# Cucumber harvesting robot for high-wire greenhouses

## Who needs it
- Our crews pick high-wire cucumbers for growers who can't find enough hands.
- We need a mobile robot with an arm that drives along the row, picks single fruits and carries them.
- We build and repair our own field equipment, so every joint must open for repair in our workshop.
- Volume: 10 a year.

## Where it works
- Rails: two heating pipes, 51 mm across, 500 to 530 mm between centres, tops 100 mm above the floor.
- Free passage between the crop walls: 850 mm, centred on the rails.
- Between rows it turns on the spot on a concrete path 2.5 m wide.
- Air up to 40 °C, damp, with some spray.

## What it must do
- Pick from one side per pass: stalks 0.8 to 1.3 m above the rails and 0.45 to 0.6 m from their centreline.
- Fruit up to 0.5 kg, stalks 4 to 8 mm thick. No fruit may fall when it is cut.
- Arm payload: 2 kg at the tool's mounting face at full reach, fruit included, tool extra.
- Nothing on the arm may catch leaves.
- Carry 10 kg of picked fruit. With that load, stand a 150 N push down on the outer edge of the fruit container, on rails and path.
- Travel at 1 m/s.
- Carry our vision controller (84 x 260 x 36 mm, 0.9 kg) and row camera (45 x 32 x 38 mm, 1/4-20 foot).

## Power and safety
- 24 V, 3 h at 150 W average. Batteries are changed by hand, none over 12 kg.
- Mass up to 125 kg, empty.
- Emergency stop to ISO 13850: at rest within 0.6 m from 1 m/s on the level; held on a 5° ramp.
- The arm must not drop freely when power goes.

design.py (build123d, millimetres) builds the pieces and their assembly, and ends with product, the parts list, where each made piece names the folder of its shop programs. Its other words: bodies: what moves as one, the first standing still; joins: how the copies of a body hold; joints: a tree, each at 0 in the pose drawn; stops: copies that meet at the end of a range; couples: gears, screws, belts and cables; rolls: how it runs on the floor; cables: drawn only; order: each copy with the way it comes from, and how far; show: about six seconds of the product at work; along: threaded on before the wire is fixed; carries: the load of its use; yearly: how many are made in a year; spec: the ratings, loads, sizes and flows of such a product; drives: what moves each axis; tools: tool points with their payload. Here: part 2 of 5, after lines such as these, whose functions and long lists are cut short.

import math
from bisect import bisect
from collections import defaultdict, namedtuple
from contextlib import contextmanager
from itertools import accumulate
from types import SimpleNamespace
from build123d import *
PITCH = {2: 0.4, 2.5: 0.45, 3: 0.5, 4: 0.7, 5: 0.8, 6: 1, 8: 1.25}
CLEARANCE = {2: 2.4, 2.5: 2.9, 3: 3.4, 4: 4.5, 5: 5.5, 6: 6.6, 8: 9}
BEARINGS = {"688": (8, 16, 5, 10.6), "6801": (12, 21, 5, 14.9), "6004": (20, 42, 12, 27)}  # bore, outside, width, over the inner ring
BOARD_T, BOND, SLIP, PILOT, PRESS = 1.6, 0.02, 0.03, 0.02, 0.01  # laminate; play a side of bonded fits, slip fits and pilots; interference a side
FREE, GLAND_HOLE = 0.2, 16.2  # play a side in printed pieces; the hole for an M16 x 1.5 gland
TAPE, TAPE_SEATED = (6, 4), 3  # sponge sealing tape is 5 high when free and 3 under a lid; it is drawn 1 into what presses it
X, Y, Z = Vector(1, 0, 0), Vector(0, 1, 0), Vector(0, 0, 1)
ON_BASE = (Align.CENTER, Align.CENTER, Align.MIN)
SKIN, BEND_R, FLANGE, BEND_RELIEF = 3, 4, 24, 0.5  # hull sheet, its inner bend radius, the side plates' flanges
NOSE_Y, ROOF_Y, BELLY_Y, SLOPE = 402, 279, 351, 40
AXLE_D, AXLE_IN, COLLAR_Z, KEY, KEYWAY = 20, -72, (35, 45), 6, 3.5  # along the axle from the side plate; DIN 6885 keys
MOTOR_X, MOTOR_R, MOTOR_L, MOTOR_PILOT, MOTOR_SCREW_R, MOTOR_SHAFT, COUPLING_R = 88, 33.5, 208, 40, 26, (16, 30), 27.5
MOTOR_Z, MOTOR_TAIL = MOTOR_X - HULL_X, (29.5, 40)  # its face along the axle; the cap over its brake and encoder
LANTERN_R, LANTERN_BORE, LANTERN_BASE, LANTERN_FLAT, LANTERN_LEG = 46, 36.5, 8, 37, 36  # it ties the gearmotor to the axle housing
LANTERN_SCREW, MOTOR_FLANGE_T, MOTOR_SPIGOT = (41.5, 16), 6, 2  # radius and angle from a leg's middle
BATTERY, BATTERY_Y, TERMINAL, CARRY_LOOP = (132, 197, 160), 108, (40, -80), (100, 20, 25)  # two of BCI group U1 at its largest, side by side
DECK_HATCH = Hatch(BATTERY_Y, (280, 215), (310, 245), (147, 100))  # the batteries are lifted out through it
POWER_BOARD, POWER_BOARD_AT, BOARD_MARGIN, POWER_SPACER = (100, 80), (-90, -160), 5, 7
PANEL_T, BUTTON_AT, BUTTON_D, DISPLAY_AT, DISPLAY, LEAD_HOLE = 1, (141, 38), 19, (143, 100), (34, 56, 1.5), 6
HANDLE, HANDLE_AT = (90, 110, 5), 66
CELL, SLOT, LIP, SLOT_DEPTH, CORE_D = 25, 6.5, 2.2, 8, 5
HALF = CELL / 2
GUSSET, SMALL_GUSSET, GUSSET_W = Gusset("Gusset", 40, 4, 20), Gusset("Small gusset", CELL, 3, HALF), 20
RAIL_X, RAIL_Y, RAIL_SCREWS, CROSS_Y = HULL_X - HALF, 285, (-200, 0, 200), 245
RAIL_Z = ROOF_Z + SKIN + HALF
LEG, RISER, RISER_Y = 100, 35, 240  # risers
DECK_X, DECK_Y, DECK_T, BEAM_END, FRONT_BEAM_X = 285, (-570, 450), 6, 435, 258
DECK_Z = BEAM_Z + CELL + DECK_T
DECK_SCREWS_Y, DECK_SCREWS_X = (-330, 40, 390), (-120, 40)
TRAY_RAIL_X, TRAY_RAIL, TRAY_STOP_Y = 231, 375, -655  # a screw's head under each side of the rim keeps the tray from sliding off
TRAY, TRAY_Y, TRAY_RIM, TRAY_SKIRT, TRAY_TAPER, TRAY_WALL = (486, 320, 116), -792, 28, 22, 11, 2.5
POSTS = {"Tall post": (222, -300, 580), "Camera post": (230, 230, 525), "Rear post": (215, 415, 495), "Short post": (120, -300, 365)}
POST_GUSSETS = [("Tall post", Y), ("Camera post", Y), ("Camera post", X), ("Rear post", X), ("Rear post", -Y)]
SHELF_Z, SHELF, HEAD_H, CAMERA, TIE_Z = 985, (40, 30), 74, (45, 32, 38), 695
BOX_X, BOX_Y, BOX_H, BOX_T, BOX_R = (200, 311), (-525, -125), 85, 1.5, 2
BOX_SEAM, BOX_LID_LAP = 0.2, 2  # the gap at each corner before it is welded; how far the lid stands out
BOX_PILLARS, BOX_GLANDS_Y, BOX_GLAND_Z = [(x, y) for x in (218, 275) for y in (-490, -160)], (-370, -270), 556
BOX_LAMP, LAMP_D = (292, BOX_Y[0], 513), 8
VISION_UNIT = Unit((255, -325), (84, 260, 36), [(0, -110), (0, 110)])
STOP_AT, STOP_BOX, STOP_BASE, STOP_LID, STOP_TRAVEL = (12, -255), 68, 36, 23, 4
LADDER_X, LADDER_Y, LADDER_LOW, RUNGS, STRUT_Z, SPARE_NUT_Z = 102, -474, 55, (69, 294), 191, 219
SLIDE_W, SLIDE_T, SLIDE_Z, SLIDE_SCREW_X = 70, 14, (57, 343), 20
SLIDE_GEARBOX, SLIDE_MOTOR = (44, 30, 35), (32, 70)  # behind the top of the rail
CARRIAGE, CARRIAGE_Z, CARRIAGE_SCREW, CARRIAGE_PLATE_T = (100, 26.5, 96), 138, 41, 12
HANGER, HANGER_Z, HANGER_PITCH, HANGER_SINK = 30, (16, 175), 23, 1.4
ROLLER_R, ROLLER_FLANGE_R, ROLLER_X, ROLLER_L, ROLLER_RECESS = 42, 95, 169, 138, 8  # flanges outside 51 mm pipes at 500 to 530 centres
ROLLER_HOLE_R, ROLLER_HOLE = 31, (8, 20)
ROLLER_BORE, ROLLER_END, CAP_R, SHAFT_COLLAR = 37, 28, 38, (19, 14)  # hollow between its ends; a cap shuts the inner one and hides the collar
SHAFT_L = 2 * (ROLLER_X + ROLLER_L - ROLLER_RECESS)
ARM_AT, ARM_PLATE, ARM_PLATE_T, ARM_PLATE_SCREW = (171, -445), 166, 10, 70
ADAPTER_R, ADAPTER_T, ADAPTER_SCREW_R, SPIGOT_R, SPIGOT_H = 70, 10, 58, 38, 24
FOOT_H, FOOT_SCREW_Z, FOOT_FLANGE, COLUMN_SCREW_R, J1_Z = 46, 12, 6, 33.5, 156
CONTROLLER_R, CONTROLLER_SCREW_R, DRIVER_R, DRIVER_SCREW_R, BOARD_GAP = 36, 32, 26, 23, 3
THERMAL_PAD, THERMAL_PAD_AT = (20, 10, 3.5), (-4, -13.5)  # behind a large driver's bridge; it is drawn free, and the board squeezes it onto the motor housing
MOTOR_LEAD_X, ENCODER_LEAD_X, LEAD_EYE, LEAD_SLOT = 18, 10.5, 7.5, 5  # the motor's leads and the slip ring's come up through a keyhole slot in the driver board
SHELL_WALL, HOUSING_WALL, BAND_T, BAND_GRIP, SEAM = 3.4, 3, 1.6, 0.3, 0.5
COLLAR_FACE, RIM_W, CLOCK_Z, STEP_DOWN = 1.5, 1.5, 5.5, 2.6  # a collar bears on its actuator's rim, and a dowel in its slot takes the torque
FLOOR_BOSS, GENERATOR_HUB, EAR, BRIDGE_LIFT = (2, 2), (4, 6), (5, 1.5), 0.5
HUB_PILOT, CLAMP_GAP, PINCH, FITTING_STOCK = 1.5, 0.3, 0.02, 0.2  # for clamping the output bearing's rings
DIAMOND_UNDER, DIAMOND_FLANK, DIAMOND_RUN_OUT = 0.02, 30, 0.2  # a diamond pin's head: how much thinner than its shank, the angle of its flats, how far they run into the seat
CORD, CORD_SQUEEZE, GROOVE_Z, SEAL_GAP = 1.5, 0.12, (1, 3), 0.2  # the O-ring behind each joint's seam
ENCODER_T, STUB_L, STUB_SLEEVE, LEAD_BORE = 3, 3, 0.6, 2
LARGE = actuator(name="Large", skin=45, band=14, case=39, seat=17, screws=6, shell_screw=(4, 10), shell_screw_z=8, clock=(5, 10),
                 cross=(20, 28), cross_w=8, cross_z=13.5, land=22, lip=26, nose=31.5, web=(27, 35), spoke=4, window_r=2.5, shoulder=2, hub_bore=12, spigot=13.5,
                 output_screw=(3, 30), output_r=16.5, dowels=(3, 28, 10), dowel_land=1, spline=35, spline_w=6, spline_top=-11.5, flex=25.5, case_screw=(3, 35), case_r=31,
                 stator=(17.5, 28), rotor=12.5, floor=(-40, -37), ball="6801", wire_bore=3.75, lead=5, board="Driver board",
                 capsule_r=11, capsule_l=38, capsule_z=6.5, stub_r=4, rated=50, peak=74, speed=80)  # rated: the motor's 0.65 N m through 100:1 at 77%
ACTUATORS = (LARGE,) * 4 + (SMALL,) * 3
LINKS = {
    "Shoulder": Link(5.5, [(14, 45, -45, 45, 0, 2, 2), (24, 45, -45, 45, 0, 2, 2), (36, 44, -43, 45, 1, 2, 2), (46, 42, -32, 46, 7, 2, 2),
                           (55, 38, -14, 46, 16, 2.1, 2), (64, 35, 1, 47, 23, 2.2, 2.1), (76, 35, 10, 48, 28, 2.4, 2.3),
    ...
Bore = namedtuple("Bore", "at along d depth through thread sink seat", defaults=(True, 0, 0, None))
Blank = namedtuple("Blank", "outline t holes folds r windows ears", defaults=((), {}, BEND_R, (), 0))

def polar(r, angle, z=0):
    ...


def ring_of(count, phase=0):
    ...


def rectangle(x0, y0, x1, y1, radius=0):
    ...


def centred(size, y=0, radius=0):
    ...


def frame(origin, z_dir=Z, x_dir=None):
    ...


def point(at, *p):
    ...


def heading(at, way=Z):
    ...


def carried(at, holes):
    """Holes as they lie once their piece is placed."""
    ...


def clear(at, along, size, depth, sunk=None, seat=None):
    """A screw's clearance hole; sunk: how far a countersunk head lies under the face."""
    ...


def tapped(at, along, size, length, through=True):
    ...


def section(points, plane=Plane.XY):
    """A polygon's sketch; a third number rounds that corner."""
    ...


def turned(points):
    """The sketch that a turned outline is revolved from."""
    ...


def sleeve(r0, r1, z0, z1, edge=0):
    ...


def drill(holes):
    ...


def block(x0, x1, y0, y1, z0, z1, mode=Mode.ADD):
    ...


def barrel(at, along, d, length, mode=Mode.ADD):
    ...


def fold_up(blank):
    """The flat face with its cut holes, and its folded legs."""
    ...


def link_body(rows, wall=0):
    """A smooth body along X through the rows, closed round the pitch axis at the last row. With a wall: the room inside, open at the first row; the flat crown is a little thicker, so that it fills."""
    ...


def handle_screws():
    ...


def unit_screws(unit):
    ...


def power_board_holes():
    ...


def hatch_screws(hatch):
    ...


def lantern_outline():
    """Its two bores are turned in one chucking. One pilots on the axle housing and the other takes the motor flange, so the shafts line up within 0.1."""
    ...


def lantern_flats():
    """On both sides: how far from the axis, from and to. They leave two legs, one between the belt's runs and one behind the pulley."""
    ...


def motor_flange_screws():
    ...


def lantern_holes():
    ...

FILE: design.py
def make_motor_lantern():
    with BuildPart() as part:
        revolve(turned(lantern_outline()), Axis.Z)
        for level, z0, z1 in lantern_flats():
            for s in (-1, 1):
                block(s * level, s * (LANTERN_R + 1), -LANTERN_R, LANTERN_R, z0, z1, Mode.SUBTRACT)
        drill(lantern_holes())
    return part.part


def motor_flange_outline():
    bore, spigot, seat = MOTOR_PILOT / 2 + PILOT, LANTERN_BORE - PILOT, MOTOR_Z + MOTOR_FLANGE_T
    return [(bore, MOTOR_Z, 0.5), (LANTERN_R, MOTOR_Z, 0.5), (LANTERN_R, seat, 0.5), (spigot, seat), (spigot, seat + MOTOR_SPIGOT, 0.3), (bore, seat + MOTOR_SPIGOT)]


def motor_screws():
    thick = MOTOR_FLANGE_T + MOTOR_SPIGOT
    return [clear(h.at + Z * (MOTOR_Z + thick), -Z, 5, thick, sunk=0) for h in gearmotor_holes()]


def motor_flange_flat():
    return LANTERN_FLAT, MOTOR_Z, MOTOR_Z + MOTOR_FLANGE_T


def make_motor_flange():
    """Its flat clears the belly pan."""
    level, z0, z1 = motor_flange_flat()
    with BuildPart() as part:
        revolve(turned(motor_flange_outline()), Axis.Z)
        block(level, LANTERN_R + 1, -LANTERN_R, LANTERN_R, z0, z1, Mode.SUBTRACT)
        drill(motor_screws() + motor_flange_screws())
    return part.part


def gearmotor_holes():
    return [tapped(polar(MOTOR_SCREW_R, a), -Z, 5, 12, through=False) for a in ring_of(4, 45)]


def make_gearmotor():
    bore, (tail_r, tail) = MOTOR_SHAFT[0] / 2 + 0.05, MOTOR_TAIL
    with BuildPart() as part:
        revolve(turned([(0, -MOTOR_L), (tail_r, -MOTOR_L, 2), (tail_r, tail - MOTOR_L), (MOTOR_R, tail - MOTOR_L, 1), (MOTOR_R, -66), (MOTOR_R - 1, -65), (MOTOR_R, -64),
                        (MOTOR_R, 0, 1), (MOTOR_PILOT / 2, 0), (MOTOR_PILOT / 2, SKIN, 0.5), (bore, SKIN), (bore, -30), (0, -30)]), Axis.Z)
        drill(gearmotor_holes())
    return part.part


def make_gearmotor_shaft():
    with BuildPart() as part:
        revolve(turned(sleeve(0, MOTOR_SHAFT[0] / 2, -29.9, MOTOR_SHAFT[1], 0.5)), Axis.Z)
        block(0, MOTOR_SHAFT[0] / 2 + 2, -2.5, 2.5, 10, MOTOR_SHAFT[1] - 1)
    return part.part


def make_battery():
    with BuildPart() as part:
        Box(*BATTERY, align=ON_BASE)
        fillet(part.edges(), 3)
        for s in (-1, 1):
            block(s * TERMINAL[0] - 12, s * TERMINAL[0] + 12, TERMINAL[1] - 7, TERMINAL[1] + 7, BATTERY[2], BATTERY[2] + 8)
        (span, width, high), top = CARRY_LOOP, BATTERY[2]
        loop = lambda inset: [(inset - span / 2, top - 1), (inset - span / 2, top + high - inset, 12 - inset), (span / 2 - inset, top + high - inset, 12 - inset), (span / 2 - inset, top - 1)]
        extrude(section(loop(0) + loop(3)[::-1], Plane.XZ), amount=width / 2, both=True)
    return part.part


def unit_holes(unit):
    return [tapped((x, y, 0), Z, 5, 8, through=False) for x, y in unit.screws]


def make_unit(unit, radius=2, fins=0):
    width, length, height = unit.size
    with BuildPart() as part:
        Box(*unit.size, align=ON_BASE)
        fillet(part.edges().filter_by(Axis.Z) + part.edges().group_by(Axis.Z)[-1], radius)
        if fins:
            with Locations((0, 0, height)), GridLocations(width / (fins + 1), 0, fins, 1):
                Box(5, length, 16, mode=Mode.SUBTRACT)
        drill(unit_holes(unit))
    return part.part


def make_power_board():
    with BuildPart() as part:
        fold_up(Blank(centred(POWER_BOARD), BOARD_T, [(*p, 3.2) for p in power_board_holes()]))
    return part.part


def make_panel_switch(recess):
    """A 19 mm panel part, its bezel on z = 0: the power button, or with a deep recess the charge socket."""
    with BuildPart() as part:
        revolve(turned([(0, -30), (BUTTON_D / 2, -30, 1), (BUTTON_D / 2, 0), (11.5, 0), (11.5, 2.5, 1), (7.5, 2.5), (7.5, 2.5 - recess), (0, 2.5 - recess)]), Axis.Z)
    return part.part


def make_display():
    with BuildPart() as part:
        extrude(section(centred(DISPLAY, radius=2)), amount=DISPLAY[2], dir=Z)
        with Locations((0, 0, DISPLAY[2])), GridLocations(16, 18, 2, 3):
            Box(13, 15, 0.8, mode=Mode.SUBTRACT)
    return part.part


def make_handle():
    width, _, height = HANDLE
    with BuildPart() as part:
        extrude(section(centred(HANDLE, HANDLE_AT, 8)), amount=height, dir=-Z)
        extrude(section(rectangle(10 - width / 2, HANDLE_AT - 36, width / 2 - 10, HANDLE_AT + 36, 6), Plane.XY.offset(-1.5)), amount=height, dir=-Z, mode=Mode.SUBTRACT)
        extrude(section([(-36, -1), (-36, -22, 6), (36, -22, 6), (36, -1), (28, -1), (28, -16, 3), (-28, -16, 3), (-28, -1)], Plane.XZ.offset(-HANDLE_AT)), amount=8, both=True)
        drill(handle_screws())
    return part.part


# ================================================================ Frame
Rail = namedtuple("Rail", "length cells holes")  # along z from 0; a profile of two cells has them side by side along x


def cell_centres(cells):
    return [(k - (cells - 1) / 2) * CELL for k in range(cells)]


def profile_section(cells):
    """The outline and the voids of 25-series slotted profile: slot 6.5, cores for M6."""
    slot = [(HALF, -SLOT / 2), (HALF - LIP, -SLOT / 2), (HALF - LIP, -7.25), (HALF - 4, -7.25), (HALF - SLOT_DEPTH, -SLOT / 2)]
    slot += [(x, -y) for x, y in slot[::-1]]
    centres, outline = cell_centres(cells), []
    for turn, row in ((0, centres[-1:]), (90, centres[::-1]), (180, centres[:1]), (270, centres)):
        for centre in row:
            side = slot + [(HALF, HALF - 1.5), (HALF - 0.45, HALF - 0.45), (HALF - 1.5, HALF)] * (centre == row[-1])
            outline += [Vector(x, y).rotate(Axis.Z, turn) + X * centre for x, y in side]
    voids = [[polar(CORE_D / 2, a) + X * centre for a in ring_of(16)] for centre in centres]
    if cells == 2:
        half = [(HALF - 4.5, -2.4), (HALF - 4.5, 2.4), (3.25, 7.2), (3.25, HALF - LIP)]
        voids.append([Vector(x, y) for x, y in half + [(-x, y) for x, y in half[:1:-1]] + [(-x, -y) for x, y in half] + [(x, -y) for x, y in half[:1:-1]]])
    flat = lambda points: [(round(p.X, 3), round(p.Y, 3)) for p in points]
    return flat(outline), [flat(void) for void in voids]


def rail(length, cells=1, taps=(), sunk=(), plain=(), bored=False):
    """taps: the ends (0, 1) whose cores are tapped; bored: a screw passes through the core.
    sunk, plain: cross holes (z, the side of the head, x), with a counterbore down to the core or without."""
    holes = [tapped((x, 0, end * length), Z * (1 - 2 * end), 6, 15) for end in taps for x in cell_centres(cells)] + [clear((0, 0, 0), Z, 6, length)] * bored
    for seat, some in (((11, SLOT_DEPTH), sunk), (None, plain)):
        for z, side, x in some:
            across = CELL * (cells if side.X else 1)
            holes.append(clear(Vector(x, 0, z) + side * across / 2, -side, 6, across, seat=seat))
    return Rail(length, cells, holes)


CROSS_HALF, BEAM_START = RAIL_X - HALF, DECK_Y[0] + CELL
BRIDGE_Z = DECK_Z + POSTS["Short post"][2] + HALF
RAILS = {
    "Lower rail": rail(2 * RAIL_Y, sunk=[*((RAIL_Y + y, X, 0) for y in RAIL_SCREWS), *((RAIL_Y + s * CROSS_Y, Y, 0) for s in (-1, 1)),
                                         *((RAIL_Y + s * (RAIL_Y - HALF), -X, 0) for s in (-1, 1))]),
    "Cross rail": rail(2 * CROSS_HALF, taps=(0, 1), sunk=[(CROSS_HALF + s * LADDER_X, -Y, 0) for s in (-1, 1)]),
    "Leg": rail(LEG, taps=(0, 1)),
    "Upper rail": rail(2 * RAIL_Y, 2, sunk=[*((RAIL_Y + s * (RAIL_Y - HALF), X, 0) for s in (-1, 1)), *((RAIL_Y + s * RISER_Y, -X, 0) for s in (-1, 1))]),
    "Riser": rail(RISER, taps=(0, 1)),
    "Deck beam": rail(BEAM_END - BEAM_START, 2, taps=(0,), sunk=[(s * RISER_Y - BEAM_START, X, 0) for s in (-1, 1)]),
    "Front beam": rail(2 * FRONT_BEAM_X, 2, sunk=[*((FRONT_BEAM_X + s * RAIL_X, Y, x) for s in (-1, 1) for x in cell_centres(2)),
                                                  *((FRONT_BEAM_X + s * TRAY_RAIL_X, -Y, -HALF) for s in (-1, 1))]),
    "Tray rail": rail(TRAY_RAIL, taps=(0,)),
    "Tall post": rail(POSTS["Tall post"][2], taps=(0,), sunk=[(BRIDGE_Z - DECK_Z, X, 0)]),
    "Camera post": rail(POSTS["Camera post"][2], taps=(0,)),
    "Rear post": rail(POSTS["Rear post"][2], taps=(0,)),
    "Short post": rail(POSTS["Short post"][2], taps=(0, 1)),
    "Bridge": rail(POSTS["Tall post"][0] - POSTS["Short post"][0], taps=(1,), sunk=[(HALF, X, 0)]),
    "Outrigger": rail(-LADDER_Y - CROSS_Y - CELL, taps=(0,)),
    "Upright": rail(RAIL_Z + HALF - LADDER_LOW, plain=[(STRUT_Z - LADDER_LOW, -Y, 0)]),
    "Rung": rail(2 * LADDER_X - CELL),
    "Strut": rail(-LADDER_Y - HALF - NOSE_Y - SKIN, bored=True),  # with its screw drawn, it drops out and frees the cover
}


def make_rail(name):
    length, cells, holes = RAILS[name]
    outline, voids = profile_section(cells)
    with BuildPart() as part:
        extrude(section(outline), amount=length, dir=Z)
        for x in cell_centres(cells):
            barrel((x, 0, 0), Z, CORE_D, length, Mode.SUBTRACT)
        for void in voids[cells:]:
            extrude(section(void), amount=length, dir=Z, mode=Mode.SUBTRACT)
        if holes:
            drill(holes)
    return part.part


def gusset_holes(g):
    return [clear((g.hole, g.t, 0), -Y, 6, g.t), clear((g.t, g.hole, 0), -X, 6, g.t)]


def make_gusset(g):
    with BuildPart() as part:
        extrude(section([(0, 0), (g.leg, 0), (g.leg, g.t), (g.t, g.leg), (0, g.leg)]), amount=GUSSET_W / 2, both=True)
        extrude(section([(g.t, g.t), (g.leg - 4.5, g.t), (g.t, g.leg - 4.5)]), amount=GUSSET_W, both=True, mode=Mode.SUBTRACT)
        drill(gusset_holes(g))
        for h in gusset_holes(g):
            barrel(h.at, -h.along, 11, g.leg, Mode.SUBTRACT)
    return part.part


def slot_nut_holes():
    return [tapped((0, 0, -LIP), -Z, 6, 3.9)]


def make_slot_nut():
    """Its origin lies on the profile's face, x along the slot."""
    with BuildPart() as part:
        extrude(section([(-6, -LIP), (-6, -4.6), (-4.5, -6.1), (4.5, -6.1), (6, -4.6), (6, -LIP)], Plane.YZ), amount=7, both=True)
        drill(slot_nut_holes())
    return part.part


def post_gusset_screws():
    return [tuple(Vector(POSTS[name][:2]) + side * (HALF + GUSSET.hole))[:2] for name, side in POST_GUSSETS]


def arm_plate_screws():
    return [(ARM_AT[0] + sx * ARM_PLATE_SCREW, ARM_AT[1] + sy * ARM_PLATE_SCREW) for sx in (-1, 1) for sy in (-1, 1)]


def stop_box_screws():
    return [(s * 24, s * 24) for s in (-1, 1)]


def deck_screws():
    """The deck's countersunk holes, by what they hold."""
    beams = [(s * RAIL_X, y) for s in (-1, 1) for y in DECK_SCREWS_Y] + [(x, DECK_Y[0] + HALF) for x in DECK_SCREWS_X]
    return {"beams": [clear((*p, DECK_T), -Z, 6, DECK_T, sunk=0) for p in beams],
            "box": [clear((*p, DECK_T), -Z, 5, DECK_T, sunk=0) for p in BOX_PILLARS],
            "posts": [clear((x, y, 0), Z, 6, DECK_T, sunk=0) for x, y, _ in POSTS.values()]}


def deck_blank():
    return Blank(rectangle(-DECK_X, DECK_Y[0], DECK_X, DECK_Y[1], 4), DECK_T, [(STOP_AT[0] + x, STOP_AT[1] + y, 6) for x, y in stop_box_screws()],
                 windows=[centred(DECK_HATCH.opening, DECK_HATCH.y, 10)])


def deck_holes():
    taps = [(p, 6) for p in arm_plate_screws() + post_gusset_screws()] + [(p, 5) for p in hatch_screws(DECK_HATCH)]
    return [h for some in deck_screws().values() for h in some] + [tapped((*p, DECK_T), -Z, size, DECK_T) for p, size in taps]


def make_deck():
    with BuildPart() as part:
        fold_up(deck_blank())
        drill(deck_holes())
    return part.part


def make_tray():
    """A stock bus tub; z = 0 is the lower edge of its rim."""
    (width, length, depth), wall = TRAY, TRAY_WALL
    low = TRAY_SKIRT - depth
    outline = lambda inset, radius, z: section(rectangle(inset - width / 2, inset - length / 2, width / 2 - inset, length / 2 - inset, radius), Plane.XY.offset(z))
    with BuildPart() as room:
        loft([outline(TRAY_RIM + TRAY_TAPER, 24, low + wall), outline(TRAY_RIM, 28, TRAY_SKIRT)])
        fillet(room.edges().group_by(Axis.Z)[0], 10)
    with BuildPart() as part:
        loft([outline(TRAY_RIM + TRAY_TAPER - wall, 24 + wall, low), outline(TRAY_RIM - wall, 28 + wall, TRAY_SKIRT - 1)])
        fillet(part.edges().group_by(Axis.Z)[0], 10 + wall)
        with BuildPart():
            extrude(outline(0, 30, 0), amount=TRAY_SKIRT, dir=Z)
            fillet(edges().group_by(Axis.Z)[-1], 5)
            extrude(outline(wall, 30 - wall, 0), amount=TRAY_SKIRT - wall, dir=Z, mode=Mode.SUBTRACT)
        add(room.part, mode=Mode.SUBTRACT)
    return part.part


def box_blank():
    """Its walls meet edge to edge, and the corners are welded shut; the beads are not drawn"""
    inset = BOX_T + BOX_R
    holes = [(*p, CLEARANCE[5]) for p in BOX_PILLARS + unit_screws(VISION_UNIT)]
    walls = {k: [(90, BOX_H - BOX_T - TAPE_SEATED - inset)] for k in range(4)}
    return Blank(rectangle(BOX_X[0] + inset, BOX_Y[0] + inset, BOX_X[1] - inset, BOX_Y[1] - inset), BOX_T, holes, walls, BOX_R, ears=BOX_R - BOX_SEAM)


BOX_OPENING = [high - low + 2 * (BOX_LID_LAP - TAPE[0]) for low, high in (BOX_X, BOX_Y)]
BOX_Z = DECK_Z - DECK_T - BOX_H


def box_holes():
    z = BOX_GLAND_Z - BOX_Z
    return [Bore(Vector(BOX_X[1], y, z), -X, GLAND_HOLE, BOX_T) for y in BOX_GLANDS_Y] + [Bore(Vector(VISION_UNIT.at[0] - 12, BOX_Y[1], z), -Y, GLAND_HOLE, BOX_T)]


def lamp_hole():
    return Bore(Vector(BOX_LAMP) - Z * BOX_Z, Y, LAMP_D + 0.2, BOX_T)


def make_electronics_box():
    with BuildPart() as part:
        fold_up(box_blank())
        drill([*box_holes(), lamp_hole()])
    return part.part


def make_lamp():
    with BuildPart() as part:
        revolve(turned([(0, -14), (LAMP_D / 2, -14, 0.4), (LAMP_D / 2, 0), (5.5, 0), (5.5, 1.5, 0.5), (2.5, 1.5), (2.5, 3, 1), (0, 3)]), Axis.Z)
    return part.part


def box_lid_blank():
    holes = [(*p, CLEARANCE[5]) for p in BOX_PILLARS] + [(x, y, 8) for x, y in arm_plate_screws() + post_gusset_screws() if x > BOX_X[0] and y < BOX_Y[1]]
    return Blank(rectangle(BOX_X[0] - BOX_LID_LAP, BOX_Y[0] - BOX_LID_LAP, BOX_X[1] + BOX_LID_LAP, BOX_Y[1] + BOX_LID_LAP, 2), BOX_T, holes)


def make_box_lid():
    with BuildPart() as part:
        fold_up(box_lid_blank())
    return part.part


PILLAR = BOX_H - 2 * BOX_T


def pillar_holes():
    return [tapped((0, 0, z), way, 5, 12, through=False) for z, way in ((0, Z), (PILLAR, -Z))]


def make_pillar():
    with BuildPart() as part:
        with BuildSketch():
            RegularPolygon(5, 6, major_radius=False)
        extrude(amount=PILLAR)
        drill(pillar_holes())
    return part.part


def shelf_blank():
    """The leg on the post is the flat face; the shelf is folded from its upper edge."""
    half, top = SHELF[1] / 2, -BEND_R - SKIN
    return Blank([(-half, -SHELF[0], 4), (half, -SHELF[0], 4), (half, top), (-half, top)], SKIN, [(0, 12 - SHELF[0], CLEARANCE[6])], {2: [(90, SHELF[0] + top)]})


def shelf_holes():
    return [clear((0, -SKIN, SHELF[0] - 16), Y, 6, SKIN)]


def make_camera_shelf():
    with BuildPart() as part:
        fold_up(shelf_blank())
        drill(shelf_holes())
    return part.part


def ball_head_holes():
    return [tapped((0, 0, 0), Z, 6, 10, through=False)]


def make_ball_head():
    with BuildPart() as part:
        revolve(turned([(0, 0), (14, 0, 1), (14, 22), (12, 24), (12, 42, 3), (5, 42), (5, HEAD_H - 8), (14, HEAD_H - 8, 1), (14, HEAD_H), (3.175, HEAD_H), (3.175, HEAD_H + 5), (0, HEAD_H + 5)]), Axis.Z)
        with Locations((0, 0, 46)):
            Sphere(10)
        barrel((0, -10, 32), -Y, 6, 10)
        barrel((0, -19, 32), -Y, 16, 8)
        drill(ball_head_holes())
    return part.part


def make_row_camera():
    """It looks along -x, at the crop."""
    with BuildPart() as part:
        Box(CAMERA[1], CAMERA[0], CAMERA[2], align=ON_BASE)
        fillet(part.edges(), 2)
        barrel((-CAMERA[1] / 2, 0, CAMERA[2] / 2), -X, 24, 6)
        barrel((0, 0, 0), Z, 6.35, 7, Mode.SUBTRACT)
    return part.part


def make_cable_tie():
    """Round a post, and the service plug's boot on its +x side."""
    loop = lambda out: section([(-HALF - out, -HALF - out), (HALF + out, -HALF - out), (HALF + 6.4 + out, -3), (HALF + 6.4 + out, 3), (HALF + out, HALF + out), (-HALF - out, HALF + out)])
    with BuildPart() as part:
        extrude(loop(1.2), amount=2.4, both=True)
        extrude(loop(0), amount=2.4, both=True, mode=Mode.SUBTRACT)
    return part.part


def make_service_plug():
    """About the tall post's axis; the tie lies in the waist of its boot."""
    with BuildPart() as part:
        barrel((HALF + 3.2, 0, -3), Z, 6.4, 6)
        block(HALF, HALF + 9, -4.5, 4.5, -9, -2.5)
        block(HALF, HALF + 12, -7, 7, 2.5, 15)
        block(HALF + 2, HALF + 10, -5.8, 5.8, 15, 24)
    return part.part


def stop_base_holes():
    return [tapped((x, y, 0), Z, 5, 9, through=False) for x, y in stop_box_screws()]


def make_stop_base():
    with BuildPart() as part:
        extrude(section(rectangle(-STOP_BOX / 2, -STOP_BOX / 2, STOP_BOX / 2, STOP_BOX / 2, 6)), amount=STOP_BASE, dir=Z)
        for s in (-1, 1):
            barrel((0, s * STOP_BOX / 2, STOP_BASE / 2), Y * s, 18, 14)
        drill(stop_base_holes())
    return part.part


def make_stop_lid():
    with BuildPart() as part:
        extrude(section(rectangle(-STOP_BOX / 2, -STOP_BOX / 2, STOP_BOX / 2, STOP_BOX / 2, 6)), amount=STOP_LID, dir=Z)
        fillet(part.edges().group_by(Axis.Z)[-1], 5)
        revolve(turned([(0, 2), (13, 2), (13, 9), (11.1, 9), (11.1, STOP_LID), (0, STOP_LID)]), Axis.Z, mode=Mode.SUBTRACT)
    return part.part


def make_stop_collar():
    with BuildPart() as part:
        revolve(turned(sleeve(11.1, 14, STOP_LID, STOP_LID + 10)), Axis.Z)
    return part.part


def make_stop_button():
    """ISO 13850 mushroom on a 22 mm stem."""
    under = STOP_LID + 10 + STOP_TRAVEL
    with BuildPart() as part:
        revolve(turned([(0, 2 + STOP_TRAVEL), (12.9, 2 + STOP_TRAVEL), (12.9, 9), (11, 9), (11, under), (13, under), (13, under + 8), (18, under + 10), (18, under + 14, 1.5), (0, under + 15)]), Axis.Z)
    return part.part


# ================================================================ Rail guides; z as on the vehicle, y from the face that each is screwed to
def slide_screws():
    return [clear((s * SLIDE_SCREW_X, -SLIDE_T, z), Y, 6, SLIDE_T) for z in RUNGS for s in (-1, 1)]


def slide_section(play=0):
    half = [(SLIDE_W / 2 - 7 + play, 0), (SLIDE_W / 2 - 7 + play, play - 7), (SLIDE_W / 2 + play, play - 7), (SLIDE_W / 2 + play, -SLIDE_T - play)]
    return half + [(-x, y) for x, y in half[::-1]]


def make_slide_rail():
    with BuildPart() as part:
        extrude(section(slide_section(), Plane.XY.offset(SLIDE_Z[0])), amount=SLIDE_Z[1] - SLIDE_Z[0], dir=Z)
        for s in (-1, 1):
            block(s * 27, s * 29, -SLIDE_T, 1 - SLIDE_T, *SLIDE_Z, Mode.SUBTRACT)
        drill(slide_screws())
    return part.part


def make_slide_motor():
    """It turns the lead screw inside the rail, which is not drawn"""
    width, depth, height = SLIDE_GEARBOX
    with BuildPart() as part:
        block(-width / 2, width / 2, 0, depth, SLIDE_Z[1] - height, SLIDE_Z[1])
        fillet(part.edges().filter_by(Axis.Y), 4)
        barrel((0, depth, SLIDE_Z[1] - height / 2), Y, *SLIDE_MOTOR)
    return part.part


def carriage_holes():
    return [tapped((sx * CARRIAGE_SCREW, -CARRIAGE[1], CARRIAGE_Z + sz * CARRIAGE_SCREW), Y, 6, 11, through=False) for sx in (-1, 1) for sz in (-1, 1)]


def make_carriage():
    width, depth, height = CARRIAGE
    with BuildPart() as part:
        block(-width / 2, width / 2, -depth, -1.5, CARRIAGE_Z - height / 2, CARRIAGE_Z + height / 2)
        extrude(section(slide_section(0.05)), amount=SLIDE_Z[1], dir=Z, mode=Mode.SUBTRACT)
        drill(carriage_holes())
    return part.part


def carriage_plate_blank():
    half_w, half_h = CARRIAGE[0] / 2, CARRIAGE[2] / 2
    return Blank(rectangle(-half_w, -half_h, half_w, half_h, 4), CARRIAGE_PLATE_T)


def carriage_plate_holes():
    corners = [clear((h.at.X, h.at.Z - CARRIAGE_Z, CARRIAGE_PLATE_T), -Z, 6, CARRIAGE_PLATE_T) for h in carriage_holes()]
    return corners + [tapped((0, k * HANGER_PITCH, CARRIAGE_PLATE_T), -Z, 8, CARRIAGE_PLATE_T) for k in (-1, 0, 1)]


def make_carriage_plate():
    with BuildPart() as part:
        fold_up(carriage_plate_blank())
        drill(carriage_plate_holes())
    return part.part


def hanger_screws():
    return [clear((0, -HANGER / 2, CARRIAGE_Z + k * HANGER_PITCH), Y, 8, HANGER, sunk=HANGER_SINK) for k in (-1, 0, 1)]


def hanger_holes():
    shaft = Bore(Vector(-HANGER / 2, 0, ROLLER_R), X, AXLE_D + 0.02, HANGER)
    return [shaft, tapped((0, 0, HANGER_Z[0]), Z, 8, ROLLER_R - AXLE_D / 2 - HANGER_Z[0] + 0.5), *hanger_screws()]


def make_hanger():
    with BuildPart() as part:
        block(-HANGER / 2, HANGER / 2, -HANGER / 2, HANGER / 2, *HANGER_Z)
        drill(hanger_holes())
    return part.part


def roller_shaft_holes():
    return [tapped((0, 0, s * SHAFT_L / 2), -Z * s, 8, 18, through=False) for s in (-1, 1)]


def make_roller_shaft():
    with BuildPart() as part:
        revolve(turned(sleeve(0, AXLE_D / 2, -SHAFT_L / 2, SHAFT_L / 2)), Axis.Z)
        drill(roller_shaft_holes())
    return part.part


ROLLER_BEARINGS = SHAFT_COLLAR[1], ROLLER_L - ROLLER_RECESS - BEARINGS["6004"][2]


def roller_outline():
    outside, outer = BEARINGS["6004"][1], ROLLER_BEARINGS[1]
    seat, land, root, floor = outside / 2 - PRESS / 2, outside / 2 - 2.5, ROLLER_L - 26, ROLLER_L - ROLLER_END
    return [(CAP_R, 0, 0.5), (ROLLER_R, 0, 1.5), (ROLLER_R, root), (ROLLER_R + 1.5, root + 5), (ROLLER_R + 5, root + 9), (ROLLER_R + 11, root + 12),
            (ROLLER_FLANGE_R, ROLLER_L - 7, 1.5), (ROLLER_FLANGE_R, ROLLER_L, 1.5), (seat, ROLLER_L, 0.5), (seat, outer), (land, outer), (land, floor),
            (ROLLER_BORE, floor, 2), (ROLLER_BORE, ROLLER_END), (CAP_R, ROLLER_END)]


def roller_holes(z=ROLLER_L):
    return [Bore(polar(ROLLER_HOLE_R, t, z), -Z if z else Z, *ROLLER_HOLE, through=False) for t in ring_of(4)]


def make_roller():
    with BuildPart() as part:
        revolve(turned(roller_outline()), Axis.Z)
        drill(roller_holes())
    return part.part


def roller_cap_outline():
    (_, outside, width, _), low, r = BEARINGS["6004"], ROLLER_BEARINGS[0], CAP_R + 3 * PRESS
    seat, land, mouth = outside / 2 - PRESS / 2, outside / 2 - 2.5, outside / 2 + 0.5
    return [(mouth, 0, 0.5), (r, 0, 0.5), (r, ROLLER_END, 0.5), (land, ROLLER_END), (land, low + width), (seat, low + width), (seat, low), (mouth, low - 1)]


def make_roller_cap():
    with BuildPart() as part:
        revolve(turned(roller_cap_outline()), Axis.Z)
        drill(roller_holes(0))
    return part.part


def make_shaft_collar():
    r, width = SHAFT_COLLAR
    with BuildPart() as part:
        revolve(turned([(AXLE_D / 2, 0), (r, 0, 0.8), (r, width - 1.5, 0.5), (13, width - 1.5), (13, width), (AXLE_D / 2, width)]), Axis.Z)
        block(AXLE_D / 2 - 1, r + 1, -0.75, 0.75, -1, width + 1, Mode.SUBTRACT)
    return part.part


# ================================================================ Actuators, in two sizes; z from the fixed side toward the output
FLIP = Rot(180, 0, 0)  # a driver board lies with its parts away from the motor


def shell_screw_holes(a, side):
    """The radial threads that a shell is screwed to: side -1 in the gear housing, +1 in the output flange."""
    size, length = a.shell_screw
    grip = a.case - a.nose - 1 if side > 0 else a.case - (collar_r(a, side) - length) + 2 * PITCH[size]
    return [tapped(polar(a.case, t, side * a.shell_screw_z), -polar(1, t), size, round(grip, 1), side > 0) for t in ring_of(a.screws, 180 / a.screws)]


def clock_angle(a):
    return 270 / a.screws

def clock_hole(a, side):
    """The seat of the dowel that stands in a collar's slot."""
    wall = a.case - (a.nose + 1 if side > 0 else a.cross[1])
    return Bore(polar(a.case, clock_angle(a), side * CLOCK_Z), -polar(1, clock_angle(a)), a.clock[0] - 2 * PRESS, wall)


def spline_dowels(a):
    """Two hardened diamond pins take the circular spline's torque into the gear housing."""
    d, _, length = a.dowels
    return [Bore(polar(a.case_r, t, a.spline_top), Z, d - 2 * PRESS, length / 2 + 1, through=False) for t in ring_of(2, 90 / a.screws)]


def output_dowels(a, top, bottom, play):
    """Two more, pressed into the output hub, take it from the flexspline to the output flange."""
    return [Bore(polar(a.output_r, t, top), -Z, a.dowels[0] + 2 * play, top - bottom) for t in ring_of(2, 180 / a.screws)]


def output_dowel_tip(a):
    return (a.web[1] + a.boss_z - a.dowels[1]) / 2


def dowel_at(tip):
    """A diamond pin goes in shank first, its lands square to the radius: a slotted punch holds it by the flats, and bottoms on the face."""
    return frame(tip, Z, Vector(tip.X, tip.Y))


def make_diamond_pin(a, length, proud):
    """The end that stands in a spline is ground to two lands, which face along y: they take the torque, and leave the centring to the pilot."""
    shank, head, slope = a.dowels[0] / 2, proud + DIAMOND_RUN_OUT, math.tan(math.radians(DIAMOND_FLANK))
    r, half_land = shank - DIAMOND_UNDER / 2, a.dowel_land / 2
    waist = half_land + slope * math.sqrt(r ** 2 - half_land ** 2)
    with BuildPart() as part:
        revolve(turned([(0, 0), (r, 0, 0.3), (r, head), (shank, head), (shank, length, 0.3), (0, length)]), Axis.Z)
        with BuildSketch():
            Circle(2 * shank)
            Polygon((waist, 0), (0, waist / slope), (-waist, 0), (0, -waist / slope), mode=Mode.SUBTRACT)
        extrude(amount=head, mode=Mode.SUBTRACT)
    return part.part


def make_spline_dowel(a):
    return make_diamond_pin(a, a.dowels[2], a.dowels[2] / 2)


def make_output_dowel(a):
    return make_diamond_pin(a, a.dowels[1], a.hub_z - output_dowel_tip(a))


def gear_housing_outline(a):
    rim, land, land_top = a.case + RIM_W, a.nose + 1 - SEAL_GAP, GROOVE_Z[1] + 1.5
    return [(a.spline + 0.005, a.case_z, 0.5), (a.case, a.case_z, 0.6), (a.case, -COLLAR_FACE), (rim, -COLLAR_FACE, 0.2), (rim, -SEAM, 0.2), (land, -SEAM), (land, land_top),
            (a.nose, land_top + 2), (a.nose, a.nose_top, 0.5), (a.lip, a.nose_top, 0.4), (a.lip, a.cross_top), (a.cross[1] + PRESS / 2, a.cross_top),
            (a.cross[1] + PRESS / 2, a.spline_top, 0.3), (a.spline + 0.005, a.spline_top)]


def seam_groove(a):
    """Its radius, from and to. The greased O-ring in it runs in the output flange's skirt, outboard of the spokes, the gauges and every cross hole."""
    return a.nose + 1 - CORD * (1 - CORD_SQUEEZE), *GROOVE_Z


def make_seam_ring(a):
    with BuildPart() as part:
        Torus(a.nose - 0.5 + CORD / 2, CORD / 2)
    return part.part


def gear_housing_holes(a):
    size, length = a.case_screw
    grip = a.floor[0] + length - a.spline_top + 1.5 * PITCH[size]
    axial = [tapped(polar(a.case_r, t, a.spline_top), Z, size, round(grip, 1), through=False) for t in ring_of(a.screws)]
    return [*shell_screw_holes(a, -1), clock_hole(a, -1), *axial]


def make_gear_housing(a):
    with BuildPart() as part:
        revolve(turned(gear_housing_outline(a)), Axis.Z)
        revolve(turned(sleeve(seam_groove(a)[0], a.case, *GROOVE_Z)), Axis.Z, mode=Mode.SUBTRACT)
        drill(gear_housing_holes(a) + spline_dowels(a))
    return part.part


def case_screws(a):
    return [clear(polar(a.case_r, t, a.floor[0]), Z, a.case_screw[0], a.spline_z - a.floor[0]) for t in ring_of(a.screws)]


def driver_board_holes():
    return [tuple(polar(DRIVER_SCREW_R, t))[:2] for t in ring_of(3, -15)]


def motor_housing_outline(a):
    """Its outside pilots in the same bore as the circular spline, with 0.01 of play a side."""
    (rear, floor), (wall, high) = a.floor, FLOOR_BOSS
    bore, outside, boss = a.stator[1] + BOND, a.spline - 0.005, a.spindle_r + wall
    return [(a.spindle_r - PRESS, rear - high), (boss, rear - high, 0.3), (boss, rear), (outside, rear, 0.5), (outside, a.spline_z, 0.5), (bore, a.spline_z, 0.5), (bore, floor + 1),
            (bore - 1, floor + 1), (bore - 1, floor), (a.spindle_r - PRESS, floor, 0.3)]


def motor_housing_holes(a):
    rear, floor = a.floor
    in_floor = DRIVER_SCREW_R < a.stator[1]
    posts = [tapped((x, -y, rear), Z, 2, floor - rear if in_floor else 4.5, in_floor) for x, y in driver_board_holes()]
    return case_screws(a) + posts + [Bore(Vector(x, 0, rear), Z, d, floor - rear + 1, sink=d + 0.8) for x, d in ((MOTOR_LEAD_X, 3.8), (ENCODER_LEAD_X, 2.4))]


def make_motor_housing(a):
    with BuildPart() as part:
        revolve(turned(motor_housing_outline(a)), Axis.Z)
        drill(motor_housing_holes(a))
    return part.part


def spindle_outline(a):
    """The rotor's bearings slide on, and the output encoder's head clamps them against the shoulder. Its tip is bored for the slip ring's stub."""
    r, seat, rear, floor, (low, top), socket = a.spindle_r, a.spindle_r - PRESS / 2, a.floor[0] - FLOOR_BOSS[1], a.floor[1], a.sleeve_z, a.stub_r + STUB_SLEEVE
    return [(a.wire_bore, rear, 0.6), (r, rear, 0.3), (r, floor), (a.ball_land, floor), (a.ball_land, a.rotor_z[0]), (seat, a.rotor_z[0]), (seat, top, 0.3),
            (socket, top, 0.3), (socket, low), (a.wire_bore, low)]


def spindle_holes(a):
    """The output encoder's lead enters the bore here."""
    return [Bore(Vector(a.spindle_r, 0, a.lead_hole_z), -X, LEAD_BORE, a.spindle_r - a.wire_bore + 0.3)]


def make_spindle(a):
    with BuildPart() as part:
        revolve(turned(spindle_outline(a)), Axis.Z)
        drill(spindle_holes(a))
    return part.part


def rotor_hub_outline(a):
    (rear, front), seat, land, flange = a.rotor_z, a.ball_r - PRESS / 2, a.ball_r - 1, a.spline_z - 1
    return [(seat, rear, 0.3), (a.rotor - BOND, rear, 0.3), (a.rotor - BOND, flange), (a.rotor + 1.5, flange), (a.rotor + 1.5, a.spline_z), (a.rotor - BOND, a.spline_z),
            (a.rotor - BOND, front, 0.3), (seat, front, 0.3), (seat, front - a.ball_w), (land, front - a.ball_w), (land, rear + a.ball_w), (seat, rear + a.ball_w)]


def make_rotor_hub(a):
    with BuildPart() as part:
        revolve(turned(rotor_hub_outline(a)), Axis.Z)
    return part.part


def rotor_spacer_outline(a):
    """Between the inner rings; it is faced 0.02 shorter than the hub's land, which preloads the two bearings."""
    return sleeve(a.spindle_r + SLIP, a.ball_land, a.rotor_z[0] + a.ball_w, a.rotor_z[1] - a.ball_w)


def make_rotor_spacer(a):
    with BuildPart() as part:
        revolve(turned(rotor_spacer_outline(a)), Axis.Z)
    return part.part


def hub_spigot(a):
    """Its radius, from and to. It centres the flexspline, and is turned in one chucking with the bearing's seat."""
    return a.spigot - PRESS / 2, a.encoder_z[0] - 0.5, a.hub_z


def output_hub_outline(a):
    """Its top stays short of the flange, so the output screws' whole force goes through the seal sleeve and the bearing's inner ring."""
    seat, (spigot, low, _) = a.cross[0] - PRESS / 2, hub_spigot(a)
    return [(a.hub_bore, low, 0.3), (spigot, low, 0.3), (spigot, a.hub_z), (a.land, a.hub_z), (a.land, a.cross_z), (seat, a.cross_z), (seat, a.hub_top, 0.3), (a.hub_bore, a.hub_top, 0.3)]


def output_hub_holes(a):
    return [clear(polar(a.output_r, t, a.hub_top), -Z, a.output_screw[0], a.hub_top - a.hub_z) for t in ring_of(a.screws)]


def hub_dowels(a):
    return [h._replace(at=h.at + h.along * h.depth, along=Z) for h in output_dowels(a, a.hub_top, a.hub_z, -PRESS)]


def make_output_hub(a):
    with BuildPart() as part:
        revolve(turned(output_hub_outline(a)), Axis.Z)
        drill(output_hub_holes(a) + hub_dowels(a))
    return part.part


def output_screws(a):
    return [clear(polar(a.output_r, t, a.web[1]), -Z, a.output_screw[0], a.web[1] - a.web[0] - HUB_PILOT) for t in ring_of(a.screws)]


def output_flange_outline(a):
    (under, top), pilot, rim, neck, bore = a.web, a.cross[0] + SLIP, a.case + RIM_W, a.case - STEP_DOWN, a.capsule_r + 0.1
    return [(a.nose + 1, SEAM + 0.9), (a.nose + 1.4, SEAM), (rim, SEAM, 0.2), (rim, COLLAR_FACE, 0.2), (a.case, COLLAR_FACE), (a.case, a.seat, 0.8), (neck, a.seat), (neck, top, 0.5),
            (bore, top, 0.3), (bore, under + HUB_PILOT), (pilot, under + HUB_PILOT), (pilot, under), (a.nose + 1, under)]


def ear_screws(a):
    return [clear(polar(a.output_r, t, a.web[1] + EAR[1]), -Z, 2, EAR[1]) for t in ring_of(2, 540 / a.screws)]


def spoke_span(a):
    return a.land + 0.5, a.nose + 0.5


def spoke_windows(a):
    inner, outer = spoke_span(a)
    with BuildSketch(Plane.XY.offset(a.web[0])) as sketch:
        Circle(outer)
        Circle(inner, mode=Mode.SUBTRACT)
        with PolarLocations((inner + outer) / 2, a.screws):
            Rectangle(outer - inner + 2, a.spoke, mode=Mode.SUBTRACT)
        fillet(sketch.vertices(), a.window_r)
    return sketch.sketch


def output_flange_holes(a):
    ears = [tapped(h.at - Z * EAR[1], -Z, 2, a.web[1] - a.web[0] - HUB_PILOT) for h in ear_screws(a)]
    return [*output_screws(a), *shell_screw_holes(a, 1), clock_hole(a, 1), *ears]


def flange_dowels(a):
    return output_dowels(a, a.web[1], a.web[0] + HUB_PILOT, PRESS)


def make_output_flange(a):
    with BuildPart() as part:
        revolve(turned(output_flange_outline(a)), Axis.Z)
        extrude(spoke_windows(a), amount=a.web[1] - a.web[0], mode=Mode.SUBTRACT)
        drill(output_flange_holes(a) + flange_dowels(a))
    return part.part


def bearing_spacer_outline(a):
    """It is turned long, and faced to suit its own bearing and housing so that it stands proud of the housing's shoulder:
    the case screws pinch the outer ring with some 9 kN (small: 6) before the circular spline seats."""
    return sleeve(a.lip + 0.4, a.cross[1] - SLIP, a.spline_top - PINCH, a.cross_z)


def make_bearing_spacer(a):
    with BuildPart() as part:
        revolve(turned(bearing_spacer_outline(a)), Axis.Z)
    return part.part


def seal_sleeve_outline(a):
    return [(a.cross[0] + SLIP, a.cross_top, 0.2), (a.land, a.cross_top), (a.land, a.web[0], 0.4), (a.cross[0] + SLIP, a.web[0])]


def make_seal_sleeve(a):
    with BuildPart() as part:
        revolve(turned(seal_sleeve_outline(a)), Axis.Z)
    return part.part


def make_band(a):
    """A slit ring that springs over the shells' collars and hides their screws."""
    with BuildPart() as part:
        revolve(turned(sleeve(a.skin - BAND_T, a.skin, 0.6 - a.band, a.band - 0.1)), Axis.Z)
        block(-a.skin - 1, 0, -0.3, 0.3, -a.band, a.band, Mode.SUBTRACT)
    return part.part


def make_driver_board():
    with BuildPart() as part:
        Cylinder(DRIVER_R, BOARD_T, align=ON_BASE)
        with BuildSketch():
            Circle(LEAD_EYE / 2)
            Rectangle(DRIVER_R + 1, LEAD_SLOT, align=(Align.MIN, Align.CENTER))
        extrude(amount=BOARD_T, mode=Mode.SUBTRACT)
        drill([Bore(Vector(*p), Z, 2.2, BOARD_T) for p in driver_board_holes()])
    return part.part


def make_thermal_pad():
    with BuildPart() as part:
        Box(*THERMAL_PAD, align=ON_BASE)
    return part.part


def make_ring(r0, r1, z0, z1, edge=0):
    """A bought ring or pin, drawn plain."""
    with BuildPart() as part:
        revolve(turned(sleeve(r0, r1, z0, z1, edge)), Axis.Z)
    return part.part


def make_cross_roller(a, outer):
    middle = sum(a.cross) / 2
    return make_ring(*((middle + 0.05, a.cross[1]) if outer else (a.cross[0], middle - 0.05)), a.cross_z, a.cross_top, 0.2)


def make_lip_seal(r0, r1, z0, z1):
    middle = (z0 + z1) / 2
    with BuildPart() as part:
        revolve(turned([(r1, z0), (r1, z1), (r0 + 0.8, z1), (r0, middle), (r0 + 0.4, z0 + 0.3), (r0 + 1, z0 + 0.3), (r0 + 1.2, z1 - 0.8), (r1 - 0.8, z1 - 0.8), (r1 - 0.8, z0)]), Axis.Z)
    return part.part


def make_circular_spline(a):
    with BuildPart() as part:
        revolve(turned(sleeve(a.flex + 0.1, a.spline, a.spline_z, a.spline_top, 0.2)), Axis.Z)
        drill([h._replace(at=h.at + Z * h.depth, depth=a.spline_w) for h in case_screws(a)])
        drill([Bore(h.at, -Z, a.dowels[0] + 2 * PRESS, a.spline_w) for h in spline_dowels(a)])
    return part.part


def flexspline_holes(a):
    return [tapped(polar(a.output_r, t, a.hub_z), -Z, a.output_screw[0], a.hub_z - a.boss_z) for t in ring_of(a.screws)]


def make_flexspline(a):
    bore, boss, skin = a.spigot, a.output_r + a.output_screw[0] - 0.3, a.hub_z - 0.8
    with BuildPart() as part:
        revolve(turned([(bore, a.hub_z), (boss, a.hub_z), (boss, skin), (a.flex, skin), (a.flex, a.spline_z), (a.flex - 0.5, a.spline_z), (a.flex - 0.5, skin - 0.5),
                        (boss, skin - 0.5), (boss, a.boss_z), (bore, a.boss_z)]), Axis.Z)
        drill(flexspline_holes(a) + output_dowels(a, a.hub_z, a.boss_z, PRESS))
    return part.part


def generator_holes(a):
    wall, length = GENERATOR_HUB
    return [tapped(polar(a.rotor + wall, t, a.spline_top + length / 2), -polar(1, t), 3, wall) for t in (0, 90)]


def make_wave_generator(a):
    """Its hub drives the cam through an Oldham coupling, which is not drawn"""
    hub, top, cam = a.rotor + GENERATOR_HUB[0], a.spline_top + GENERATOR_HUB[1], a.flex - 0.6
    with BuildPart() as part:
        revolve(turned([(a.rotor, a.spline_z, 0.2), (cam, a.spline_z, 0.2), (cam, a.spline_top, 0.2), (hub, a.spline_top), (hub, top, 0.2), (a.rotor, top)]), Axis.Z)
        drill(generator_holes(a))
    return part.part


def make_stator(a):
    """The lamination stack, with the end turns of its twelve coils."""
    (bore, outside), rear, front = a.stator, a.floor[1] + 1, a.spline_z - 1
    with BuildPart() as part:
        revolve(turned(sleeve(bore, outside, rear, front)), Axis.Z)
        with Locations((0, 0, front)), PolarLocations((bore + outside) / 2, 12, 15):
            Box(outside - bore + 2, 1.5, 5, mode=Mode.SUBTRACT)
    return part.part


def make_rotor(a):
    return make_ring(a.rotor, a.stator[0] - 0.4, a.rotor_z[0], a.spline_z - 1)


def make_motor_encoder_head(a):
    return make_ring(a.ball_land + 0.3, a.rotor + 1.5, a.floor[1], a.floor[1] + 1)


def make_motor_encoder_ring(a):
    return make_ring(a.ball_r + 0.2, a.stator[0] - 0.8, a.rotor_z[0] - 1, a.rotor_z[0])


def encoder_split(a):
    """The radius at which the fixed and the turning half of the output encoder meet."""
    return a.hub_bore - 2


def make_output_encoder_head(a):
    bore, low, top, outside = a.spindle_r - PRESS / 2, a.rotor_z[1], a.encoder_z[1], encoder_split(a) - 0.2
    with BuildPart() as part:
        revolve(turned([(bore, low), (a.ball_land, low), (a.ball_land, low + 0.5), (outside, low + 0.5), (outside, top), (bore, top)]), Axis.Z)
        block(-outside - 1, 0, -0.4, 0.4, low - 1, top + 1, Mode.SUBTRACT)
        barrel((0, 0, a.lead_hole_z), X, LEAD_BORE, a.spindle_r + 1, Mode.SUBTRACT)
    return part.part


def make_output_encoder_ring(a):
    return make_ring(encoder_split(a) + 0.2, a.hub_bore - BOND, *a.encoder_z)


def make_slip_ring_sleeve(a):
    """It keeps the core from turning, and lets it float."""
    return make_ring(a.stub_r, a.stub_r + STUB_SLEEVE + 0.1, *a.sleeve_z)


def make_slip_ring_core(a):
    stack, top = a.capsule_r / 2, a.cap_top - 2.1
    with BuildPart() as part:
        revolve(turned([(0, a.sleeve_z[0] + 0.3), (a.stub_r, a.sleeve_z[0] + 0.3), (a.stub_r, a.capsule_z), (stack, a.capsule_z), (stack, top), (0, top)]), Axis.Z)
    return part.part


def make_slip_ring_case(a):
    bore, roof = a.capsule_r / 2 + 0.05, a.cap_top - 2
    with BuildPart() as part:
        revolve(turned([(bore, a.capsule_z), (a.capsule_r, a.capsule_z, 0.3), (a.capsule_r, a.cap_top, 0.3), (0, a.cap_top), (0, roof), (bore, roof)]), Axis.Z)
        with BuildSketch(Plane.XY.offset(a.web[1])):
            SlotCenterToCenter(2 * a.output_r, EAR[0], rotation=540 / a.screws)
            Circle(bore + 0.5, mode=Mode.SUBTRACT)
        extrude(amount=EAR[1])
        drill(ear_screws(a))
    return part.part


def make_torque_bridge(a):
    """The amplifier's ring stands on the flange's rim, and a gauge foil lies on each flank of each spoke."""
    (inner, outer), top, rim = spoke_span(a), a.web[1], a.case - STEP_DOWN - 0.5
    under, middle = top + BRIDGE_LIFT, (inner + outer) / 2
    with BuildPart() as part:
        revolve(turned([(inner + 1, under), (outer, under), (outer, top), (rim, top), (rim, under + BOARD_T), (inner + 1, under + BOARD_T)]), Axis.Z)
        with BuildSketch(Plane.XY.offset(under)):
            with PolarLocations(middle, a.screws), GridLocations(0, a.spoke + 0.2, 1, 2):
                Rectangle(outer - inner - 2 * a.window_r - 1.5, 0.2)
        extrude(amount=a.web[0] + 1.5 - under)
    return part.part


# ================================================================ Link shells; each in the frame of the output that carries it
def collar_r(a, side):
    """The band grips the output side's collar, and runs clear of the fixed side's."""
    return a.skin - BAND_T + (BAND_GRIP if side > 0 else -SEAM)


def shell_screws(a, side):
    r = collar_r(a, side) + 0.1
    return [clear(h.at + h.along * (a.case - r), h.along, h.d, r - a.case, sunk=0.3) for h in shell_screw_holes(a, side)]


def clock_slot(a):
    """Its width, and how far it reaches from the middle of the band."""
    return a.clock[0] + 2 * PRESS, CLOCK_Z + a.clock[0] / 2 + 0.5


def cut_clock_slot(at, a):
    width, reach = clock_slot(a)
    with Locations(at * Rot(0, 0, clock_angle(a)) * Pos(a.case + 2, 0, 0)):
        Box(10, width, 2 * reach, mode=Mode.SUBTRACT)


def collar_sketch(at, a, side, stock=0):
    """A shell's collar, which runs out into its wall behind the seat; stock: what the casting has in the bore."""
    bore, r, root = a.case + SLIP - stock, collar_r(a, side), a.skin - 1
    outline = [(bore, COLLAR_FACE), (r, COLLAR_FACE), (r, a.band), (root, a.band), (root, a.seat + root - a.case - SLIP), (bore, a.seat - stock)]
    return at * turned([(r, side * z) for r, z in outline])


def link_reach(k):
    """From the output of joint k + 1 to the fixed side of the next; and where the link's rows lie."""
    offset, rows = list(LINKS.values())[k]
    step = Pos(-offset, 0, rows[-1][0])
    if k % 2 == 0:
        return step * Rot(0, -90, 0), frame((0, 0, 0), X, Z)
    return Rot(0, 90, 0) * step, Rot(0, 90, 0) * step * frame((0, 0, 0), -X, -Z)


def shell_ends(name):
    """Each collar's place, its actuator and its side of it; the rolling joint's comes first."""
    k = list(LINKS).index(name)
    return [(Location(), ACTUATORS[k], 1), (link_reach(k)[0], ACTUATORS[k + 1], -1)][::-1 if k % 2 else 1]


def shell_holes(name):
    return [h for at, a, side in shell_ends(name) for h in carried(at, shell_screws(a, side))]


def shell_body(name, wall=0):
    """The link with the stub of its bending joint; with a wall, the room inside."""
    (offset, rows), lay = LINKS[name], link_reach(list(LINKS).index(name))[1]
    bending = shell_ends(name)[1][1]
    stub = bending.band - offset - bool(wall)
    with BuildPart() as body:
        add(link_body(rows, wall).moved(lay))
        barrel(point(lay, rows[-1][0], 0, stub), heading(lay), 2 * (bending.skin - wall), rows[-1][4] - stub)
    return body.part


def make_shell(name):
    outside, room = shell_body(name), shell_body(name, SHELL_WALL)
    with BuildPart() as part:
        add(outside)
        add(room, mode=Mode.SUBTRACT)
        for at, a, side in shell_ends(name):
            revolve(collar_sketch(at, a, side), Axis(at))
            cut_clock_slot(at, a)
        drill(shell_holes(name))
    return part.part


# ================================================================ Foot of the arm; z from the mounting face
def adapter_screws():
    return [clear(polar(ADAPTER_SCREW_R, t), -Z, 6, ADAPTER_T, sunk=0) for t in ring_of(4)]


def arm_plate_blank():
    half = ARM_PLATE / 2
    return Blank(rectangle(-half, -half, half, half, 4), ARM_PLATE_T)


def arm_plate_holes():
    corners = [clear((x - ARM_AT[0], y - ARM_AT[1], ARM_PLATE_T), -Z, 6, ARM_PLATE_T) for x, y in arm_plate_screws()]
    return corners + [tapped(h.at + Z * ARM_PLATE_T, -Z, 6, ARM_PLATE_T) for h in adapter_screws()]


def make_arm_plate():
    with BuildPart() as part:
        fold_up(arm_plate_blank())
        drill(arm_plate_holes())
    return part.part


def controller_board_holes():
    return [tuple(polar(CONTROLLER_SCREW_R, t))[:2] for t in ring_of(3, 90)]


def adapter_outline():
    bore = SPIGOT_R - 11
    return [(bore, -ADAPTER_T), (ADAPTER_R, -ADAPTER_T, 0.5), (ADAPTER_R, 0, 2), (SPIGOT_R - SLIP, 0), (SPIGOT_R - SLIP, SPIGOT_H, 1), (bore, SPIGOT_H, 0.5)]


def adapter_holes():
    radial = [tapped(polar(SPIGOT_R, t, FOOT_SCREW_Z), -polar(1, t), 6, 11) for t in ring_of(6)]
    return adapter_screws() + radial + [tapped((*p, SPIGOT_H), -Z, 3, 7, through=False) for p in controller_board_holes()]


def make_adapter():
    with BuildPart() as part:
        revolve(turned(adapter_outline()), Axis.Z)
        drill(adapter_holes())
    return part.part


def foot_screws():
    return [clear(polar(LARGE.skin, t, FOOT_SCREW_Z), -polar(1, t), 6, LARGE.skin - SPIGOT_R, sunk=0.5) for t in ring_of(6)]


def column_screws():
    return [clear(polar(COLUMN_SCREW_R, t, FOOT_H - FOOT_FLANGE), Z, 4, FOOT_FLANGE) for t in ring_of(8, 22.5)]
